Hi, I'd like us to start on a strain wave gear reducer (a harmonic drive, as most people call it) for small robot joints. The customers are robot builders who order online and bolt it into joints they've already designed. It should arrive as one assembled, run-in unit with its own output bearing. They bring the motor, brake, encoder and grease fill. Plan on 10,000 a year, at a middle price: cost matters, but a gear that comes back slack or noisy loses us the customer.

It has to be 50:1 and give 21 N m at 2,000 r/min input, from a motor with 0.55 N m. Allow 44 N m in starts and stops and 91 N m in an emergency stop. The output carries 72 N m of tilt and 400 N radially and axially in service, and for a moment 140 N m and 700 N each way. We want 10,000 hours at rated load, under 2 arcmin of error and under half an arcmin of backlash. Grease has to stay in, whichever way up it sits. Keep it under 33 mm long and 600 g.

The joints fix the rest. The output link fits an 80 h7 rim and has a 60 mm spigot, 2 mm long. Its sixteen M3 threads lie on a 74 mm circle, every 30 degrees plus 15 degrees past each quarter, and there are 4 mm deep pockets at the diagonals. The motor housing has a 60 H7 bore and sends M3 bolts into us on a 54 mm circle: 20 equal places with the four quarters left empty. The motor shaft is 8 mm with a 3 mm key, and the customer locks it endways. We're a gear-cutting and bearing-grinding shop: we only own stock involute hobs, and once steel is hardened we can only grind it.

## Design

**What the joint asks of the gear**

At 2,000 r/min the output turns at 2,000 / 50 = 40 r/min. The flexible gear bends twice in each input turn, so 10,000 hours means 2 × 2,000 × 60 × 10,000 = 2.4 × 10⁹ bends. It must be designed to an endurance limit. The 140 N m of tilt equals 700 N at a 200 mm arm, and that case sizes the output bearing. The 91 N m case sizes the thin walls and the bolted joints.

M3 bolts of grade 12.9 at 2.4 N m pull about 2.4 / (0.2 × 0.003) = 4,000 N each. With friction of 0.15, sixteen on the 54 mm circle hold 16 × 4,000 × 0.15 × 0.027 = 259 N m. On the 74 mm circle they hold 355 N m. Both given bolt circles are ample for 91 N m.

**Getting gear and bearing into 33 mm**

| Choice | Option | Result at the brief's limits |
|---|---|---|
| Flexible gear | Cup, bolted at its closed end | Twelve M3 on a 30 mm circle hold 12 × 4,000 × 0.15 × 0.015 = 108 N m, little more than 91. It also needs an extra plate out to the 74 mm circle |
| | **Hat, flange turned outward** | The flange is the output face, and the bearing fits round the tube |
| Output bearing | Two 60 × 78 × 10 angular contact bearings | 20 mm wide before any seal, where 17 mm is free; 78 mm outside leaves no steel for the 74 mm bolt circle |
| | **One row of crossed rollers** | Takes tilt, radial and axial load in a 16 mm ring |
| Wave bearing | 21 balls of 4 mm | Capacity goes with Z^⅔ × D^1.8, so life is about 0.65 of the choice below: some 7,400 hours |
| | **19 balls of 4.5 mm** | About 11,400 hours, an estimate still to be tested |

The flange lies on the bearing's outer ring, and both turn with the link. The inner ring and the toothed circular spline are fixed to the housing. The unit is 26.5 mm long, or 29.5 mm over the four screw heads that sit in the link's pockets.

**Teeth from a stock hob**

The flexspline has 100 teeth and the circular spline 102, so the ratio is 100 / 2 = 50. The cam lifts the flexspline by 0.42 mm at two lobes. Teeth of module 0.4 then stand 0.4 mm deep there and clear the ring by about 0.45 mm between the lobes.

A full involute tooth would be too tall for that lift. The tooth is therefore short, 0.43 to 0.57 mm high, and thinned, so that wide gaps with R0.1 corners share the bending. The circular spline is broached, which frees its gap shape: straight flanks, a round root and a flared mouth to suit the lifted tooth.

The lifted tube opens like a cone. The hob sinks 0.14 mm deeper toward the open end to follow it. The flanks still bear hardest at the inner end, because the hob sinks evenly. This stays open until those tooth ends are eased, as the 44 N m check below requires.

Small differences between gears would show up as backlash. Cams are stocked in seven lifts, 0.005 mm apart, and each gear gets the lowest that leaves no play.

**A thin hat that bends 2.4 billion times**

The tube is 0.2 mm thick and the diaphragm 0.15 mm, because the corner between them bends most. At 91 N m the shear in the tube is 91,000 / (2π × 20.1² × 0.2) = 179 MPa. In the diaphragm, where its corner radius ends, it is 91,000 / (2π × 21² × 0.15) = 219 MPa.

Under the teeth the rim is 0.42 mm at its thickest. The lift alone bends it to 3 × 210,000 × 0.42 × 0.42 / (2 × 20.21²) = 136 MPa each way, and the tooth roots multiply that. This calls for 42CrMo4 at 42 HRC.

A finished 0.2 mm wall would warp in the quench, and only grinding may follow it. So the hat is hobbed and hardened with walls of about 1 mm, then ground thin. Flanks and roots stay as hobbed.

**Crossed rollers round the tube**

Forty 4 mm rollers run on a 60 mm pitch circle, each square to the next, so twenty face each way. Tilt puts 140 / (0.03 × 10 × 0.707) = 660 N on the worst roller. The axial and radial 700 N add about 50 and 100 N. That 810 N on a 2.6 mm flank gives about 2,400 MPa of contact pressure, against the usual static limit of 4,000 MPa.

Both rings are whole, so the rollers enter through a 6 mm radial hole. A pinned plug closes it and carries its own piece of raceway. The raceway is ground with the plug in, so ring and plug stay a pair.

**The wave generator**

The cam, hub and guard flange are one piece, keyed on the 8 mm shaft. The 28 × 40 × 6 bearing is pressed on 0.015 mm tight, which costs 210,000 × 0.015 / 29.2 = 108 MPa of hoop stress in its inner ring. The oval's long axis runs through the two puller holes, which leaves 1.4 mm of steel outside them. On the short axis it would be 0.6 mm.

**Pieces**

| Piece | Material | Process, and what it asks |
|---|---|---|
| Flexspline | 42CrMo4 | Forged, turned, hobbed, hardened, ground; rounded corners, grinding stock on thin walls |
| Circular spline | Ductile iron | Sand cast, turned, broached; teeth run straight through |
| Inner and outer rings | 100Cr6 | Forged, turned, drilled, hardened, ground; relief at each V root |
| Loading plug | 100Cr6 | Turned, hardened, ground in its ring |
| Cam | C45 | Turned from bar; bore and oval finished in one holding |
| 40 spacers | PA6 | Injection moulded, parted in the middle plane |

Rollers, screws, the pin, a 59 × 68 × 5 lip seal and two O-rings are bought. The wave bearing is made to order, which means one supplier and a lead time.

**Keeping grease in and cables out**

The lip seal closes the gap between the bearing rings. An O-ring seals each gear part on its ring; its 1 mm cord sits in a 0.75 mm groove. The unit has no wiring. The motor shaft fills the bore, so the joint's cables pass outside.

**Order of assembly and service**

1. Hold the outer ring round the inner ring and feed in rollers and spacers in turn.
2. Fit the plug and its pin. The flange later covers the pin hole.
3. Press in the lip seal, then screw on the circular spline with its O-ring.
4. Lay the other O-ring in the outer ring and slide in the flexspline, still round and 0.025 mm clear of the ring's tips. It has no pilot, so a ring gauge over both 80 mm rims centres it while the four screws are tightened.
5. Press the wave bearing on the chosen cam, grease it, and turn the set in from the motor side. Check that the two meshes lie opposite each other, then run in.

For service the wave generator comes out the way it went in.

**Check against the brief**

- Ratio 50:1: met.
- Length under 33 mm: met, 29.5 mm. Mass under 600 g: met, 540 g.
- Link and shaft interfaces: met. The 80 mm rim and the 60 mm recess, 2.85 mm deep, suit the link and its 2 mm spigot; its 4 mm pockets clear our 3 mm screw heads. The bore is 8 H7 with a 3 mm keyway.
- Housing interface: the 60 h6 spigot and sixteen holes fit, but clearance is open. The link's bolt heads stand 3 mm proud of the outer ring's back and turn with it. The buyer must confirm that the housing, where wider than 68 mm, reaches less than 4.5 mm over our spigot.
- 21 N m from 0.55 N m: needs 21 / (50 × 0.55) = 76% efficiency; to be tested.
- 44 N m: not yet met in full swing, and to be tested. This is the weakest point. Tooth roots are estimated at 650 MPa against a limit near 690, and a full swing from +44 to −44 N m slightly exceeds it until the tooth ends wear in. A start and a stop together can make that swing, so before release the hob must ease the flexspline's inner tooth ends as wear would, by an amount still to be worked out and then proved in full swings on test. The model that follows eases only the tips there, by 0.02 mm a flank. It doesn't have the rest yet, and that further easing may cost some stiffness at light load.
- 91 N m: to be tested, for rare stops only. The roots yield locally and should last some 10,000 bends, or 5,000 input turns.
- 140 N m with 700 N each way: met. The race pressure is 2,400 MPa of the 4,000 allowed, and tilt loads the worst housing bolt by 2 × 140 / (16 × 0.027) = 650 N, well under its 4,000 N clamp. Bearing life at 72 N m and 400 N: to be tested.
- 10,000 hours: to be tested; the wave bearing's margin is modest.
- Error, backlash and noise: to be tested, noise against a limit still to be agreed. Hardening after hobbing may disturb the tooth pitch, so the first pieces must be measured.
- Grease tightness: to be tested. The unit is open at both ends until the customer's link and housing close it, and these must seal on its faces, which the buyer has yet to confirm.
- Arrives assembled: planned so, but only the customer's shaft holds the wave generator endways, so packing that holds it in transit must still be designed.
- Stock hobs: the flexspline needs a module 0.4 hob of 14.5°. Most are 20°, so we must check that we own one.
- Middle price at 10,000 a year: not costed, and the shop hours aren't worked out. Grinding the flexspline and pairing plugs and cams are the labour to watch.

design.py (build123d, millimetres) builds the pieces and their assembly, and ends with product, the parts list, where each made piece names the folder of its shop programs. Its other words: bodies: what moves as one, the first standing still; joins: how the copies of a body hold; joints: a tree, each at 0 in the pose drawn; flexible: thin and springy; couples: gears, screws, belts and cables; order: each copy with the way it comes from, and how far; show: about six seconds of the product at work; stands: false if it is held, hung or bolted down; mounted: what a wall, door or bench holds; hosted: borne by the machine named in part_of; planet: wheels on a carrier; bends: pressed aside as the other moves; part_of: the larger machine; in_place: wound, tied or threaded where it sits; yearly: how many are made in a year; spec: the ratings, loads, sizes and flows of such a product; tools: tool points with their payload.

FILE: design.py
"""Strain wave reducer, size 17, 50:1: the open hat-type unit with a crossed roller bearing."""

from math import acos, asin, cos, degrees, hypot, pi, radians, sin, tan

from build123d import *


# Every ring is built about Z, with z = 0 on the flange face and +z toward the circular spline.
OUTSIDE_D = 80
EDGE = 0.3
HOLE_EDGE = 0.15
THREAD_EDGE = 0.1

# Flange face: size 17 hat interface, 60 H7 recess, M3 bolts on 74
FLANGE_T = 3
FLANGE_EDGE = 0.5
RECESS_D = 60
RECESS_FILLET = 0.4
FLANGE_PCD = 74
BOLT_HOLE_D = 3.5
QUARTERS = (0, 90, 180, 270)
FLANGE_HOLE_ANGLES = [q + a for q in QUARTERS for a in (0, 15, 30, 60)]
FLANGE_SCREW_ANGLES = [q + 45 for q in QUARTERS]

# Flexspline
TUBE_BORE = 40
WALL = 0.2
DIAPHRAGM = 0.15  # thinner than the tube, since its corner bends most
MOUTH_R = 1
FLEX_END = 26.3
RAMP_FROM = 17
TEETH_FROM = 20  # at their full height, over the wave bearing
FLEX_LEAD_IN = 0.15  # with the wave bearing's edge, more than the lift
FLEX_HRC = 42  # quenched and tempered right through, since tooth roots and diaphragm flex twice in each turn of the cam

# Gearing
FLEX_TEETH = 100
RING_TEETH = 102
RATIO = FLEX_TEETH / (RING_TEETH - FLEX_TEETH)
LIFT = 0.42  # at each lobe: the teeth go 0.4 deep there
# Cams are stocked in grades of lift, all of one girth; each gear takes the lowest that leaves no backlash.
LIFT_STEP = 0.005
LIFT_GRADES = range(-3, 4)

MODULE = 0.4
PRESSURE_ANGLE = 14.5  # of the hob
SHIFT = 2.3
THINNING = 0.225  # wide gaps share the rim's bending; the ring's teeth are thicker by as much
ROOT_FILLET = 0.1
FLEX_TIP_D = 41.7
TIP_EASE = 0.02  # off each flank; it runs out toward the open end
EASED_H = 0.1
# The lifted tube opens like a cone, so the hob sinks evenly along the whole tooth, and the flanks bear hardest where the lift is least.
TAPER_FROM = TEETH_FROM
END_SHIFT = 1.95

# The circular spline's gap: straight flanks that take the lifted tooth without play, a round root and a flared mouth
RING_TIP_D = 41.75  # clear of the round flexspline, which slides in before the wave generator
RING_ROOT_D = 42.86
GAP_ANGLE = 19.5
GAP_KNEE = (41.9, 0.55)  # diameter and width where the flare begins
GAP_FOOT_D = 42.7  # where the root begins
GAP_MOUTH = 0.65  # lets the tips in clear at the momentary torque

# Crossed roller bearing
OUTER_END = 19
OUTER_BORE = 61
INNER_D = 59
INNER_FROM = 3.7  # clear of the moving diaphragm
INNER_END = 20
INNER_BORE = 44
INNER_MOUTH = 1
RACE_D = 60
RACE_Z = 9.5
ROLLERS = 40
ROLLER_D = 4
ROLLER_L = 3.9
ROLLER_EDGE = 0.2
RACE_PLAY = 0.005  # taken up by the choice of roller grade
RACE_HALF = (ROLLER_D + RACE_PLAY) / 2 / cos(pi / 4)
RELIEF_W = 1  # at the root of each V
RELIEF_DEPTH = 3  # from the pitch circle
SPACER_SIDE = 3.2
SPACER_CORNER = 0.8
SPACER_T = 1.3
SPACER_WEB = 0.67  # fills the race to within 0.9 mm, which the last roller needs to pass the spacers' rims
SPACER_SADDLE_R = 2.4
SPACER_HOLE_D = 1.4  # holds grease
PLUG_ANGLE = 255
PLUG_D = 6
PLUG_PLAY = 0.005  # a push fit, so that it goes back flush
PLUG_TOP = 39.7
PIN_D = 2
PIN_L = 12
PIN_SUNK = 0.5
PIN_HOLE_DEPTH = 13  # blind, and shut by the flange, so that the pin can't leave

# Seals
SEAL_D = 68  # shaft seal 59 x 68 x 5
SEAL_W = 5
SEAL_PRESS = 0.25  # its rubber is so much larger than the seat, to DIN 3760
SEAL_FROM = OUTER_END - SEAL_W
SEAL_CASE = 0.8
LIP_HEEL = 0.7  # clear of the shaft
LIP_PRESS = 0.4  # a side
LIP_Z = SEAL_FROM + 1
SEAL_LEAD_IN = 0.5  # on the track and in the seat
SEAL_LEAD_ANGLE = 20  # to DIN 3760
SEAL_LEAD_L = SEAL_LEAD_IN / tan(radians(SEAL_LEAD_ANGLE))
SEAT_FILLET = 0.5
LIP_ROOM_D = 64
LIP_ROOM_DEPTH = 0.7
CORD = 1
GROOVE_W = 1.3
GROOVE_DEPTH = 0.75
FLANGE_ORING_D = 64
SPLINE_ORING_D = 46

# Circular spline: size 17 interface, 60 h6 spigot, M3 bolts on 16 of 20 places on 54
SPIGOT_D = 60
SPLINE_END = 26.5
PILOT_D = 45
PILOT_PLAY = 0.02
PILOT_FROM = 18.5
PILOT_SEAT_FROM = 17
SPLINE_PCD = 54
SPLINE_PLACES = 20
SPLINE_SCREW_ANGLES = QUARTERS
SPLINE_HOLE_ANGLES = [a for a in range(0, 360, 360 // SPLINE_PLACES) if a not in SPLINE_SCREW_ANGLES]
SINK_HOLE_D = 2.9
SINK_D = 4.8
SINK_DEPTH = 2.7

# Cam: bore 8 H7 with a 3 JS9 keyway to DIN 6885
HUB_D = 15
HUB_FROM = 14.5
SHAFT_D = 8
KEY_W = 3
KEY_OVER = 9.4
KEY_ANGLE = -50
GUARD_D = 34
GUARD_FROM = 18.5
GUARD_T = 0.8
SHOULDER_D = 30
CAM_PRESS = 0.015  # on the bearing's measured bore, in every grade
CAM_HOLE_ANGLES = (90, 270)
LOBE_ANGLE = CAM_HOLE_ANGLES[0]  # the oval's long axis, where there is most steel outside the puller holes
HUB_PCD = 11.5
PULLER_PCD = 23
PULLER_HOLE_D = 3

# Wave bearing: a flexible ball bearing, whose balls set the gear's life
WAVE_BORE = 28
WAVE_FROM = 20
WAVE_W = 6
WAVE_END = WAVE_FROM + WAVE_W
WAVE_Z = WAVE_FROM + WAVE_W / 2
WAVE_PCD = (WAVE_BORE + TUBE_BORE) / 2
WAVE_RING_T = 1.2
WAVE_EDGE = 0.35
BALLS = 19
BALL_D = 4.5
BALL_PLAY = CAM_PRESS / 2  # the press takes it up, so the flexspline gets the cam's whole lift
CAGE_T = 2.2
CAGE_FROM = 19.7
CAGE_END = 24.5
POCKET_D = 4.7
GREASE_BORE = 32  # between the guard flange and the cage's back

# Screws to ISO 4762, grade 12.9, set with thread locker
PITCH = {2.5: 0.45, 3: 0.5}
SOCKET = {2.5: (4.5, 2), 3: (5.5, 2.5)}  # head diameter, key
KNURLS = 40
KNURL_DEPTH = 0.06
FLANGE_SCREW = (3, 8)
SPLINE_SCREW = (2.5, 8)
OUTER_THREAD = (3, 6, 7.5)  # size, thread depth, drilled depth
BOLT_THREAD = (3, 6, 7.5)
SINK_THREAD = (2.5, 5.5, 7)
HUB_THREAD = (2.5, 6, WAVE_END - HUB_FROM)  # depths
DRILL_POINT = 140
HSS_POINT = 118

UP = (Align.CENTER, Align.CENTER, Align.MIN)
DOWN = (Align.CENTER, Align.CENTER, Align.MAX)


def polar(r, angle):
    return r * cos(radians(angle)), r * sin(radians(angle))


def on_circle(d, angles, z, facing=1):
    """Places on a bolt circle, on a face at z that looks toward +z (1) or -z (-1)."""
    return [Pos(*polar(d / 2, a), z) * Rot(0 if facing > 0 else 180, 0, 0) for a in angles]


def corners(sketch, *points):
    return [sketch.vertices().sort_by_distance((r, z, 0))[0] for r, z in points]


def vee(land_r, way):
    """A raceway's section, z rising: two 45 degree flanks and a relief; way is 1 outward, -1 inward."""
    mouth = RACE_HALF - abs(land_r - RACE_D / 2)
    foot = RACE_D / 2 + way * (RACE_HALF - RELIEF_W / 2)
    root = RACE_D / 2 + way * RELIEF_DEPTH
    half = [(land_r, mouth), (foot, RELIEF_W / 2), (root, RELIEF_W / 2)]
    return [(r, RACE_Z - h) for r, h in half] + [(r, RACE_Z + h) for r, h in half[::-1]]


def tap_drill(d):
    return round(d - PITCH[d], 2)


def drilled_hole(d, depth, core_d, core_depth, edge, point_angle):
    """The room of a blind hole under z = 0: a countersink, d to depth, the drill's core beyond, and its point."""
    point = core_d / 2 / tan(radians(point_angle / 2))
    section = [(0, 0), (0, -core_depth - point), (core_d / 2, -core_depth), (core_d / 2, -depth), (d / 2, -depth), (d / 2, -edge), (d / 2 + edge, 0)]
    with BuildPart(mode=Mode.PRIVATE) as room:
        with BuildSketch(Plane.XZ):
            Polygon(*dict.fromkeys(section), align=None)
        revolve(axis=Axis.Z)
    return room.part


def tapped_hole(d, thread, drilled):
    return drilled_hole(d, thread, tap_drill(d), drilled, THREAD_EDGE, DRILL_POINT)


def flex_flank(r, shift):
    """The angle between the middle of a gap of the flexspline and its involute flank, at radius r."""
    pitch_r, alpha = MODULE * FLEX_TEETH / 2, radians(PRESSURE_ANGLE)
    here = acos(pitch_r * cos(alpha) / r)
    return degrees((pi / 2 - 2 * shift * tan(alpha) + THINNING / MODULE) / FLEX_TEETH + (tan(here) - here) - (tan(alpha) - alpha))


def flex_gap(shift, ease):
    """One gap of the flexspline, centred on +X."""
    root_r, knee_r, top_r = MODULE * (FLEX_TEETH / 2 + shift - 1.25), FLEX_TIP_D / 2 - EASED_H, FLEX_TIP_D / 2 + EASED_H
    flank = [(r, flex_flank(r, shift)) for r in (root_r, (root_r + knee_r) / 2, knee_r)]
    top = (top_r, flex_flank(top_r, shift) + degrees(2 * ease / top_r))
    left, right = [[polar(r, side * angle) for r, angle in (*flank, top)] for side in (1, -1)]
    with BuildSketch(mode=Mode.PRIVATE) as gap:
        with BuildLine():
            Line(left[0], right[0])
            ThreePointArc(*right[:3])
            Polyline(right[2], right[3], left[3], left[2])
            ThreePointArc(*left[2::-1])
        make_face()
        fillet(gap.vertices().sort_by(Axis.X)[:2], ROOT_FILLET)
    return gap.sketch


def ring_gap():
    """The outline of one gap of the circular spline, centred on +X, from mouth to mouth."""
    knee_r, knee_half = GAP_KNEE[0] / 2, GAP_KNEE[1] / 2
    foot_half = knee_half - (GAP_FOOT_D / 2 - knee_r) * tan(radians(GAP_ANGLE))
    spots = [(RING_TIP_D / 2, GAP_MOUTH / 2), (knee_r, knee_half), (GAP_FOOT_D / 2, foot_half)]
    left, right = [[Vector(polar(r, side * degrees(half / r))) for r, half in spots] for side in (1, -1)]
    with BuildLine(mode=Mode.PRIVATE) as gap:
        ThreePointArc(left[2], (RING_ROOT_D / 2, 0), right[2])
        for mouth, knee, foot in (left, right):
            Line(foot, knee)
            TangentArc(knee, mouth, tangent=knee - foot)
    return gap.wire()


def oval(d, lift=LIFT):
    """Half axes of a ring of diameter d that sits on the cam; it keeps its girth."""
    mean = d / 2 - lift**2 / (2 * d)
    return mean + lift, mean - lift


def ball_places():
    a, b = oval(WAVE_PCD)
    angles = [360 * k / BALLS for k in range(BALLS)]
    return [Pos(*polar(a * b / hypot(b * cos(radians(t)), a * sin(radians(t))), t), WAVE_Z) for t in angles]


def make_flexspline():
    """The hat, round as it is made. The wave bearing springs its toothed end oval by LIFT, into the circular spline."""
    out, recess, bore, tube, tip = OUTSIDE_D / 2, RECESS_D / 2, TUBE_BORE / 2, TUBE_BORE / 2 + WALL, FLEX_TIP_D / 2
    floor = FLANGE_T - DIAPHRAGM
    with BuildPart() as flexspline:
        with BuildSketch(Plane.XZ) as section:
            Polygon((recess, 0), (out, 0), (out, FLANGE_T), (tube, FLANGE_T), (tube, RAMP_FROM), (tip, TEETH_FROM),
                    (tip, FLEX_END), (bore, FLEX_END), (bore, floor), (recess, floor), align=None)
            fillet(corners(section, (bore, floor)), MOUTH_R)
            fillet(corners(section, (tube, FLANGE_T)), MOUTH_R - WALL)
            fillet(corners(section, (recess, floor)), RECESS_FILLET)
            chamfer(corners(section, (out, 0), (out, FLANGE_T)), FLANGE_EDGE)
            chamfer(corners(section, (recess, 0), (tip, FLEX_END)), EDGE)
            chamfer(corners(section, (bore, FLEX_END)), FLEX_LEAD_IN)
        revolve(axis=Axis.Z)
        with Locations(on_circle(FLANGE_PCD, FLANGE_HOLE_ANGLES + FLANGE_SCREW_ANGLES, 0, -1)):
            CounterSinkHole(BOLT_HOLE_D / 2, BOLT_HOLE_D / 2 + HOLE_EDGE, FLANGE_T, 90)
        # teeth
        cuts = {RAMP_FROM: (SHIFT, TIP_EASE), TAPER_FROM: (SHIFT, TIP_EASE), FLEX_END: (END_SHIFT, 0)}
        sections = [Plane.XY.offset(z) * flex_gap(*cut) for z, cut in cuts.items()]
        gap = loft(sections, ruled=True, mode=Mode.PRIVATE)
        with PolarLocations(0, FLEX_TEETH):
            add(gap, mode=Mode.SUBTRACT)
    return flexspline.part


def make_circular_spline():
    """The rigid ring gear, piloted in the inner ring"""
    out, pilot, tip = SPIGOT_D / 2, (PILOT_D - PILOT_PLAY) / 2, RING_TIP_D / 2
    with BuildPart() as spline:
        with BuildSketch(Plane.XZ) as section:
            Polygon((tip, PILOT_FROM), (pilot, PILOT_FROM), (pilot, INNER_END), (out, INNER_END), (out, SPLINE_END), (tip, SPLINE_END), align=None)
            chamfer(corners(section, (tip, PILOT_FROM), (pilot, PILOT_FROM), (out, INNER_END), (out, SPLINE_END), (tip, SPLINE_END)), EDGE)
        revolve(axis=Axis.Z)
        with BuildSketch(Plane.XY.offset(INNER_END)):
            Circle(SPLINE_ORING_D / 2 + GROOVE_W)
            Circle(SPLINE_ORING_D / 2, mode=Mode.SUBTRACT)
        extrude(amount=GROOVE_DEPTH, mode=Mode.SUBTRACT)
        with Locations(on_circle(SPLINE_PCD, SPLINE_HOLE_ANGLES, SPLINE_END)):
            CounterSinkHole(BOLT_HOLE_D / 2, BOLT_HOLE_D / 2 + HOLE_EDGE, counter_sink_angle=90)
        with Locations(on_circle(SPLINE_PCD, SPLINE_SCREW_ANGLES, SPLINE_END)):
            CounterBoreHole(SINK_HOLE_D / 2, SINK_D / 2, SINK_DEPTH)
        outline = ring_gap()
        with BuildSketch(mode=Mode.PRIVATE) as gap:
            with BuildLine():
                add(outline)
                Polyline(outline @ 1, (tip - MODULE, 0), outline @ 0)
            make_face()
        with BuildSketch(Plane.XY.offset(PILOT_FROM)):
            with PolarLocations(0, RING_TEETH):
                add(gap.sketch)
        extrude(amount=SPLINE_END - PILOT_FROM, mode=Mode.SUBTRACT)
    return spline.part


def make_outer_ring():
    """The main bearing's outer ring, which is the unit's outside."""
    out, bore, seat, room = OUTSIDE_D / 2, OUTER_BORE / 2, SEAL_D / 2, LIP_ROOM_D / 2
    with BuildPart() as ring:
        # raceway and seal seat
        with BuildSketch(Plane.XZ) as section:
            Polygon((out, FLANGE_T), (out, OUTER_END), (seat + SEAL_LEAD_IN, OUTER_END), (seat, OUTER_END - SEAL_LEAD_L), (seat, SEAL_FROM), (room, SEAL_FROM),
                    (room, SEAL_FROM - LIP_ROOM_DEPTH), (bore, SEAL_FROM - LIP_ROOM_DEPTH), *vee(bore, 1)[::-1], (bore, FLANGE_T), align=None)
            chamfer(corners(section, (out, FLANGE_T), (out, OUTER_END)), FLANGE_EDGE)
            chamfer(corners(section, (bore, FLANGE_T)), EDGE)
            fillet(corners(section, (seat, SEAL_FROM), (room, SEAL_FROM - LIP_ROOM_DEPTH)), SEAT_FILLET)
        revolve(axis=Axis.Z)
        # O-ring groove
        with BuildSketch(Plane.XY.offset(FLANGE_T)):
            Circle(FLANGE_ORING_D / 2 + GROOVE_W)
            Circle(FLANGE_ORING_D / 2, mode=Mode.SUBTRACT)
        extrude(amount=GROOVE_DEPTH, mode=Mode.SUBTRACT)
        with Locations(on_circle(FLANGE_PCD, FLANGE_HOLE_ANGLES, FLANGE_T, -1) + on_circle(FLANGE_PCD, FLANGE_HOLE_ANGLES, OUTER_END)):
            CounterSinkHole(BOLT_HOLE_D / 2, BOLT_HOLE_D / 2 + HOLE_EDGE, counter_sink_angle=90)
        with Locations(on_circle(FLANGE_PCD, FLANGE_SCREW_ANGLES, FLANGE_T, -1)):
            add(tapped_hole(*OUTER_THREAD), mode=Mode.SUBTRACT)
        # loading hole and the hole for its pin
        with Locations(Rot(0, 0, PLUG_ANGLE) * Pos(out, 0, RACE_Z) * Rot(0, 90, 0)):
            CounterSinkHole(PLUG_D / 2, PLUG_D / 2 + EDGE, out - RACE_D / 2, 90)
        with Locations(on_circle(FLANGE_PCD, [PLUG_ANGLE], FLANGE_T, -1)):
            add(drilled_hole(PIN_D, PIN_HOLE_DEPTH, PIN_D, PIN_HOLE_DEPTH, EDGE, HSS_POINT), mode=Mode.SUBTRACT)
    return ring.part


def make_inner_ring():
    """The main bearing's inner ring, which carries the circular spline and takes the host's bolts"""
    out, bore, seat = INNER_D / 2, INNER_BORE / 2, PILOT_D / 2
    with BuildPart() as ring:
        with BuildSketch(Plane.XZ) as section:
            Polygon((bore, INNER_FROM), (out, INNER_FROM), *vee(out, -1), (out, INNER_END - SEAL_LEAD_L), (out - SEAL_LEAD_IN, INNER_END),
                    (seat, INNER_END), (seat, PILOT_SEAT_FROM), (bore, PILOT_SEAT_FROM - (seat - bore)), align=None)
            chamfer(corners(section, (bore, INNER_FROM)), INNER_MOUTH)
            chamfer(corners(section, (out, INNER_FROM), (seat, INNER_END)), EDGE)
        revolve(axis=Axis.Z)
        with Locations(on_circle(SPLINE_PCD, SPLINE_HOLE_ANGLES, INNER_END)):
            add(tapped_hole(*BOLT_THREAD), mode=Mode.SUBTRACT)
        with Locations(on_circle(SPLINE_PCD, SPLINE_SCREW_ANGLES, INNER_END)):
            add(tapped_hole(*SINK_THREAD), mode=Mode.SUBTRACT)
    return ring.part


def make_loading_plug():
    """Shuts the loading hole, and carries its piece of the raceway flush with the ring's; it lies along +X"""
    bore = OUTER_BORE / 2
    with BuildPart() as plug:
        with BuildSketch(Plane.YZ.offset(PLUG_TOP)):
            with Locations((0, RACE_Z)):
                Circle((PLUG_D - PLUG_PLAY) / 2)
        extrude(amount=RACE_D / 2 - PLUG_TOP)
        chamfer(plug.edges().sort_by(Axis.X)[-1], EDGE)
        with BuildSketch(Plane.XZ.rotated((0, 0, 180))):
            Polygon((0, FLANGE_T), (bore, FLANGE_T), *vee(bore, 1), (bore, OUTER_END), (0, OUTER_END), align=None)
        revolve(axis=Axis.Z, mode=Mode.SUBTRACT)
        with Locations((FLANGE_PCD / 2, 0, RACE_Z)):
            Hole(PIN_D / 2)
    return plug.part


def make_cam():
    """The wave generator's oval cam, in one piece with its hub and the flange that keeps the ball cage in."""
    bore, hub, guard, shoulder = SHAFT_D / 2, HUB_D / 2, GUARD_D / 2, SHOULDER_D / 2
    with BuildPart() as cam:
        with BuildSketch(Plane.XZ) as section:
            Polygon((bore, HUB_FROM), (hub, HUB_FROM), (hub, GUARD_FROM), (guard, GUARD_FROM), (guard, GUARD_FROM + GUARD_T), (shoulder, GUARD_FROM + GUARD_T),
                    (shoulder, WAVE_FROM), (hub, WAVE_FROM), (hub, WAVE_END), (bore, WAVE_END), align=None)
            chamfer(corners(section, (bore, HUB_FROM), (bore, WAVE_END), (hub, HUB_FROM)), EDGE)
            chamfer(corners(section, (guard, GUARD_FROM)), HOLE_EDGE)
        revolve(axis=Axis.Z)
        # the oval
        with BuildSketch(Plane.XY.offset(WAVE_FROM)):
            Ellipse(*oval(WAVE_BORE + CAM_PRESS), rotation=LOBE_ANGLE)
            Circle(hub, mode=Mode.SUBTRACT)
        extrude(amount=WAVE_W)
        chamfer(cam.faces().sort_by(Axis.Z)[-1].outer_wire().edges(), EDGE)
        with BuildSketch(Plane.XY.offset(HUB_FROM)):
            Rectangle(KEY_OVER - bore, KEY_W, align=(Align.MIN, Align.CENTER))
        extrude(amount=WAVE_END - HUB_FROM, mode=Mode.SUBTRACT)
        with Locations(on_circle(HUB_PCD, CAM_HOLE_ANGLES, HUB_FROM, -1)):
            add(tapped_hole(*HUB_THREAD), mode=Mode.SUBTRACT)
        with Locations(on_circle(PULLER_PCD, CAM_HOLE_ANGLES, GUARD_FROM, -1)):
            CounterSinkHole(PULLER_HOLE_D / 2, PULLER_HOLE_D / 2 + HOLE_EDGE, counter_sink_angle=90)
    return cam.part


def make_spacer():
    """Keeps two crossed rollers apart: a saddle on each face, square to the other"""
    with BuildPart() as spacer:
        with BuildSketch():
            RectangleRounded(SPACER_SIDE, SPACER_SIDE, SPACER_CORNER)
        extrude(amount=SPACER_T / 2, both=True)
        with Locations((0, 0, SPACER_WEB / 2 + SPACER_SADDLE_R)):
            Cylinder(SPACER_SADDLE_R, ROLLER_D, rotation=(90, 0, 0), mode=Mode.SUBTRACT)
        with Locations((0, 0, -SPACER_WEB / 2 - SPACER_SADDLE_R)):
            Cylinder(SPACER_SADDLE_R, ROLLER_D, rotation=(0, 90, 0), mode=Mode.SUBTRACT)
        Hole(SPACER_HOLE_D / 2)
    return spacer.part


def make_roller():
    with BuildPart() as roller:
        Cylinder(ROLLER_D / 2, ROLLER_L)
        chamfer(roller.edges().filter_by(GeomType.CIRCLE), ROLLER_EDGE)
    return roller.part


def wave_ring(inside_d):
    """A ring of the wave bearing with its ball track, oval as it sits on the cam; the oval turns with the cam"""
    with BuildPart() as ring:
        with BuildSketch(Plane.XY.offset(WAVE_FROM)):
            Ellipse(*oval(inside_d + 2 * WAVE_RING_T))
            Ellipse(*oval(inside_d), mode=Mode.SUBTRACT)
        extrude(amount=WAVE_W)
        chamfer(ring.edges().filter_by(GeomType.ELLIPSE), WAVE_EDGE)
        with BuildLine(Plane.XY.offset(WAVE_Z)) as track:
            EllipticalCenterArc((0, 0), *oval(WAVE_PCD), 0, arc_size=360)
        with BuildSketch(Plane.XZ):
            with Locations((oval(WAVE_PCD)[0], WAVE_Z)):
                Circle((BALL_D + BALL_PLAY) / 2)
        sweep(path=track.line, mode=Mode.SUBTRACT)
    return ring.part


def make_wave_inner_ring():
    return wave_ring(WAVE_BORE)


def make_wave_outer_ring():
    return wave_ring(TUBE_BORE - 2 * WAVE_RING_T)


def make_ball():
    with BuildPart() as ball:
        Sphere(BALL_D / 2)
    return ball.part


def make_ball_cage():
    """A round crown; its pockets let the balls move in and out with the oval"""
    with BuildPart() as cage:
        with BuildSketch(Plane.XY.offset(CAGE_FROM)):
            Circle((WAVE_PCD + CAGE_T) / 2)
            Circle((WAVE_PCD - CAGE_T) / 2, mode=Mode.SUBTRACT)
        extrude(amount=CAGE_END - CAGE_FROM)
        with Locations((0, 0, WAVE_Z)):
            with PolarLocations(WAVE_PCD / 2, BALLS):
                Cylinder(POCKET_D / 2, BALL_D, rotation=(0, 90, 0), mode=Mode.SUBTRACT)
    return cage.part


def make_grease():
    """The wave bearing's grease, which stands as a bead round the guard flange."""
    guard, out, back, inside = GUARD_D / 2, oval(TUBE_BORE)[1] - WAVE_EDGE, GUARD_FROM + GUARD_T, GREASE_BORE / 2
    with BuildPart() as grease:
        with BuildSketch(Plane.XZ):
            with BuildLine():
                Polyline((out, back), (out, CAGE_FROM), (inside, CAGE_FROM), (inside, back), (guard, back), (guard, back - GUARD_T / 2))
                ThreePointArc((guard, back - GUARD_T / 2), ((guard + out) / 2, GUARD_FROM + HOLE_EDGE), (out, back))
            make_face()
        revolve(axis=Axis.Z)
    return grease.part


def make_lip_seal():
    """Rubber-covered case, open toward the rollers, with a lip that presses on the inner ring"""
    out, lip, heel, back = (SEAL_D + SEAL_PRESS) / 2, INNER_D / 2 - LIP_PRESS, INNER_D / 2 + LIP_HEEL, OUTER_END - SEAL_CASE
    with BuildPart() as seal:
        with BuildSketch(Plane.XZ) as section:
            Polygon((out, SEAL_FROM), (out, OUTER_END), (heel, OUTER_END), (heel, back), (lip, LIP_Z), (lip + LIP_HEEL, LIP_Z - LIP_HEEL),
                    (lip + SEAL_CASE + EDGE, LIP_Z), (heel + SEAL_CASE, back), (out - SEAL_CASE, back), (out - SEAL_CASE, SEAL_FROM), align=None)
            chamfer(corners(section, (out, SEAL_FROM), (out, OUTER_END)), SEAT_FILLET)
        revolve(axis=Axis.Z)
    return seal.part


def make_o_ring(bore):
    with BuildPart() as ring:
        Torus((bore + CORD) / 2, CORD / 2)
    return ring.part


def make_screw(d, length):
    head_d, key = SOCKET[d]
    with BuildPart() as screw:
        Cylinder(head_d / 2, d, align=UP)
        fillet(screw.edges().sort_by(Axis.Z)[-1], d / 8)
        with PolarLocations(head_d / 2, KNURLS):
            Box(KNURL_DEPTH / cos(pi / 4), KNURL_DEPTH / cos(pi / 4), 2 * d, rotation=(0, 0, 45), mode=Mode.SUBTRACT)
        Cylinder(d / 2, length, align=DOWN)
        chamfer(screw.edges().sort_by(Axis.Z)[0], 0.7 * PITCH[d])
        with BuildSketch(Plane.XY.offset(d)):
            RegularPolygon(key / 2, 6, major_radius=False)
        extrude(amount=-0.55 * d, mode=Mode.SUBTRACT)
    return screw.part


def make_pin():
    with BuildPart() as pin:
        Cylinder(PIN_D / 2, PIN_L, align=UP)
        chamfer(pin.edges().filter_by(GeomType.CIRCLE), PIN_D / 10)
    return pin.part


AXIS_HEIGHT = OUTSIDE_D / 2
OUTPUT = Plane((0, 0, AXIS_HEIGHT), x_dir=(0, 0, 1), z_dir=(1, 0, 0)).location
INPUT = OUTPUT * Rot(0, 0, KEY_ANGLE)
LOBES = INPUT * Rot(0, 0, LOBE_ANGLE)
FIXED = OUTPUT * Rot(0, 0, (KEY_ANGLE + LOBE_ANGLE) / (RATIO + 1) + 180 / RING_TEETH)
PLUG = OUTPUT * Rot(0, 0, PLUG_ANGLE)

# Rollers and spacers take turns round the race, counted in steps from the loading hole.
# They lie closed up, and the train's whole play is at both sides of the last roller, at the hole.
ROLLER_STEPS = range(0, 2 * ROLLERS, 2)
SPACER_STEPS = range(1, 2 * ROLLERS, 2)
SPACER_TILT = degrees(asin((ROLLER_D + SPACER_WEB) / RACE_D))  # square to both its rollers
STEP_ANGLE = degrees(asin(tan(radians(SPACER_TILT))))
SPACER_R = RACE_D / 2 * cos(radians(STEP_ANGLE)) * cos(radians(SPACER_TILT)) ** 2  # where their axes come closest
TRAIN_PLAY = 180 - ROLLERS * STEP_ANGLE


def race_angle(step):
    return TRAIN_PLAY + step * STEP_ANGLE if step else 0


def in_race(step):
    r, tilt = (SPACER_R, SPACER_TILT * (-1) ** (step // 2)) if step % 2 else (RACE_D / 2, 0)
    return PLUG * Rot(0, 0, race_angle(step)) * Pos(r, 0, RACE_Z) * Rot(tilt, 0, 0) * Rot(0, 45 + 90 * (step // 2), 0)


if __name__ == "__main__":
    roller, spacer, ball = make_roller(), make_spacer(), make_ball()
    flange_screw, spline_screw = make_screw(*FLANGE_SCREW), make_screw(*SPLINE_SCREW)
    assembly = Compound(children=[
        FIXED * make_inner_ring(),  # Inner ring-1
        FIXED * make_circular_spline(),  # Circular spline-1
        FIXED * Pos(0, 0, INNER_END + GROOVE_DEPTH / 2) * make_o_ring(SPLINE_ORING_D),  # Spline O-ring-1
        *[FIXED * place * spline_screw for place in on_circle(SPLINE_PCD, SPLINE_SCREW_ANGLES, SPLINE_END - SINK_DEPTH)],  # Spline screw
        *[in_race(step) * roller for step in ROLLER_STEPS],  # Roller
        *[in_race(step) * Rot(90, 0, 0) * spacer for step in SPACER_STEPS],  # Spacer
        OUTPUT * make_outer_ring(),  # Outer ring-1
        PLUG * make_loading_plug(),  # Loading plug-1
        PLUG * Pos(FLANGE_PCD / 2, 0, FLANGE_T + PIN_SUNK) * make_pin(),  # Plug pin-1
        OUTPUT * make_lip_seal(),  # Lip seal-1
        OUTPUT * Pos(0, 0, FLANGE_T + GROOVE_DEPTH / 2) * make_o_ring(FLANGE_ORING_D),  # Flange O-ring-1
        OUTPUT * make_flexspline(),  # Flexspline-1
        *[OUTPUT * place * flange_screw for place in on_circle(FLANGE_PCD, FLANGE_SCREW_ANGLES, 0, -1)],  # Flange screw
        INPUT * make_cam(),  # Cam-1
        LOBES * make_wave_inner_ring(),  # Wave bearing inner ring-1
        *[LOBES * place * ball for place in ball_places()],  # Wave bearing ball
        LOBES * make_ball_cage(),  # Wave bearing cage-1
        LOBES * make_wave_outer_ring(),  # Wave bearing outer ring-1
        INPUT * make_grease(),  # Grease-1
    ])


def copies(name, count):
    return [f"{name}-{k + 1}" for k in range(count)]


def on_axis(z):
    return [z, 0, AXIS_HEIGHT]


FRONT, BACK = [-1, 0, 0], [1, 0, 0]
PLUG_WAY = [0, -sin(radians(PLUG_ANGLE)), cos(radians(PLUG_ANGLE))]
SPLINE_SCREWS = copies("Spline screw", len(SPLINE_SCREW_ANGLES))
FLANGE_SCREWS = copies("Flange screw", len(FLANGE_SCREW_ANGLES))
WAVE_BEARING = f"flexible ball bearing {WAVE_BORE} x {TUBE_BORE} x {WAVE_W}, {BALLS} balls of {BALL_D}"  # ordered to these sizes from a maker of wave bearings
WAVE_PARTS = ["Wave bearing inner ring-1", "Wave bearing outer ring-1", "Wave bearing cage-1", *copies("Wave bearing ball", BALLS)]


def in_race_name(step):
    return f"{'Spacer' if step % 2 else 'Roller'}-{step // 2 + 1}"


def load_race(step):
    """A roller or spacer goes in at the loading hole and is pushed round to its place, the shorter way."""
    back_to_hole = (180 - race_angle(step)) % 360 - 180
    turn = {"turn": {"at": on_axis(RACE_Z), "axis": BACK, "angle": back_to_hole}} if step else {}
    return {"put": [in_race_name(step)], "from": PLUG_WAY, "travel": 15, **turn}


LOADING = sorted(range(2 * ROLLERS), key=lambda step: abs(step - ROLLERS))

# A roller touches each race on a line 45 degrees to the axis; these are the middles of the lines.
OUTER_TRACK_R = RACE_D / 2 + ROLLER_D / 2 * cos(pi / 4)
ORBIT = OUTER_TRACK_R / RACE_D
SPIN = (1 - ORBIT) * OUTER_TRACK_R / (ROLLER_D / 2)


def roller_joint(step):
    name, place = in_race_name(step), Plane(in_race(step))
    axis = place.z_dir if place.z_dir.X > 0 else -place.z_dir
    return {"name": name, "type": "hinge", "on": "roller set", "moves": name, "at": list(place.origin), "axis": list(axis)}


product = {
    "name": "Strain wave reducer, size 17, 50:1, hat type",
    "yearly": 10000,
    "part_of": "robot joint",
    "stands": False,
    "mounted": ["Circular spline-1"],
    "pieces": {
        "Flexspline": {"folder": "flexspline", "material": "alloy steel 42CrMo4", "finish": "steel", "flexible": True},
        "Circular spline": {"folder": "circular_spline", "material": "ductile iron", "finish": "steel"},
        "Outer ring": {"folder": "outer_ring", "material": "bearing steel 100Cr6", "finish": "steel"},
        "Inner ring": {"folder": "inner_ring", "material": "bearing steel 100Cr6", "finish": "steel"},
        "Loading plug": {"folder": "loading_plug", "material": "bearing steel 100Cr6", "finish": "steel"},
        "Cam": {"folder": "cam", "material": "steel C45", "finish": "steel"},
        "Spacer": {"folder": "spacer", "material": "PA6", "finish": "white plastic"},
        "Roller": {"bought": "cylindrical bearing roller 4 x 3.9, hardened and ground", "material": "bearing steel 100Cr6", "finish": "steel", "grams": 0.38},
        "Wave bearing inner ring": {"bought": WAVE_BEARING, "material": "bearing steel 100Cr6", "finish": "steel", "grams": 4.4},
        "Wave bearing outer ring": {"bought": WAVE_BEARING, "material": "bearing steel 100Cr6", "finish": "steel", "grams": 5.8},
        "Wave bearing ball": {"bought": WAVE_BEARING, "material": "bearing steel 100Cr6", "finish": "steel", "grams": 0.37},
        "Wave bearing cage": {"bought": WAVE_BEARING, "material": "PA6", "finish": "#c8cc84 plastic", "grams": 0.6},
        "Grease": {"bought": "strain wave gear grease, yellow", "material": "grease", "finish": "#a9b052 plastic", "grams": 0.2},
        "Lip seal": {"bought": "rotary shaft seal 59 x 68 x 5, NBR, with garter spring", "material": "rubber NBR", "finish": "black rubber", "grams": 5},
        "Flange O-ring": {"bought": f"ORING {FLANGE_ORING_D}x{CORD}", "material": "rubber NBR"},
        "Spline O-ring": {"bought": f"ORING {SPLINE_ORING_D}x{CORD}", "material": "rubber NBR"},
        "Flange screw": {"bought": "ISO4762 M{}x{}".format(*FLANGE_SCREW), "finish": "blackened steel"},
        "Spline screw": {"bought": "ISO4762 M{}x{}".format(*SPLINE_SCREW), "finish": "blackened steel"},
        "Plug pin": {"bought": f"ISO2338 {PIN_D}x{PIN_L}"},
    },
    "bodies": {
        "fixed": ["Inner ring-1", "Circular spline-1", "Spline O-ring-1", *SPLINE_SCREWS],
        "output": ["Outer ring-1", "Loading plug-1", "Plug pin-1", "Lip seal-1", "Flange O-ring-1", "Flexspline-1", *FLANGE_SCREWS],
        "roller set": copies("Spacer", ROLLERS),
        **{name: [name] for name in copies("Roller", ROLLERS)},
        "wave generator": ["Cam-1", *WAVE_PARTS, "Grease-1"],
    },
    "joins": [
        ["Wave bearing inner ring-1", "Cam-1", "press"],
        ["Lip seal-1", "Outer ring-1", "press"],
    ],
    "joints": [
        # The host's motor shaft carries the cam, and holds it along the axis.
        {"name": "input", "type": "hinge", "on": "fixed", "moves": "wave generator", "at": on_axis(WAVE_Z), "axis": BACK, "hosted": True},
        {"name": "output", "type": "hinge", "on": "fixed", "moves": "output", "at": on_axis(RACE_Z), "axis": BACK},
        {"name": "roller set", "type": "hinge", "on": "fixed", "moves": "roller set", "at": on_axis(RACE_Z), "axis": BACK},
        *[roller_joint(step) for step in ROLLER_STEPS],
    ],
    "couples": [
        # Each turn of the cam rolls the flexspline's 100 teeth round the fixed 102, and leaves it two teeth behind.
        {"follows": "output", "drive": "input", "ratio": -1 / RATIO, "between": ["Flexspline-1", "Wave bearing outer ring-1"]},
        {"follows": "roller set", "drive": "output", "ratio": ORBIT, "between": ["Roller-2", "Outer ring-1"], "friction": True, "planet": True},
        *[{"follows": name, "drive": "output", "ratio": SPIN, "between": [name, track], "friction": True, "planet": True}
          for name, track in zip(copies("Roller", ROLLERS), ["Loading plug-1"] + ["Outer ring-1"] * (ROLLERS - 1))],
    ],
    "bends": [["Flexspline-1", "Wave bearing outer ring-1"]],
    "order": [
        {"put": ["Inner ring-1"]},
        {"put": ["Outer ring-1"], "from": FRONT, "travel": 20},  # a fixture holds it round the inner ring until the rollers are in
        *[load_race(step) for step in LOADING],
        {"put": ["Loading plug-1"], "from": PLUG_WAY, "travel": 12},
        {"put": ["Plug pin-1"], "from": FRONT, "travel": 15},
        {"put": ["Lip seal-1"], "from": BACK, "travel": 10},
        {"group": "ring gear", "steps": [{"put": ["Circular spline-1"]}, {"put": ["Spline O-ring-1"], "from": FRONT, "travel": 5}]},
        {"put": ["@ring gear"], "from": BACK, "travel": 10},
        {"put": SPLINE_SCREWS, "from": BACK, "travel": 15},
        {"put": ["Flange O-ring-1"], "from": FRONT, "travel": 5},
        {"put": ["Flexspline-1"], "from": FRONT, "travel": 30},
        {"put": FLANGE_SCREWS, "from": FRONT, "travel": 10},
        # The bearing comes round, and goes oval on the cam; the grease is pressed in, and also spread on the teeth and rollers
        {"group": "wave generator", "steps": [{"put": ["Cam-1"]}, {"put": WAVE_PARTS, "from": BACK, "travel": 10}, {"put": ["Grease-1"], "in_place": "poured"}]},
        {"put": ["@wave generator"], "from": BACK, "travel": 15},
    ],
    "show": [
        {"move": {"input": 360}, "seconds": 2},
        {"move": {"input": 120 * RATIO}, "seconds": 4, "steady": True},
    ],
    # There is no motor, brake, encoder or cable: the host brings them.
    "tools": [{"on": "Flexspline-1", "at": on_axis(0), "payload_kg": 40}],  # the rating is a force, 400 N
    "spec": {
        "size": [SPLINE_END + FLANGE_SCREW[0], OUTSIDE_D, OUTSIDE_D],
        "grams": 540,
        "mates": [["Flexspline-1", f"PCD {FLANGE_PCD}"], ["Circular spline-1", f"PCD {SPLINE_PCD}"]],
        # rated 21 N m from 0.55 N m
        "work": [{"drive": "input", "by": "motor", "out": "output", "travel": 360 / RATIO, "newtons": 21000, "rated": 550}],
        # the momentary limits: 91 N m, 700 N each way and 140 N m of tilt; in service 44 N m, 400 N and 72 N m
        "loads": [
            {"joint": "output", "newton_metres": 91},
            {"on": "Outer ring-1", "newtons": 700, "way": [0, 0, -1], "at": on_axis(RACE_Z - 200)},
            {"on": "Outer ring-1", "newtons": 700, "way": FRONT},
        ],
    },
}
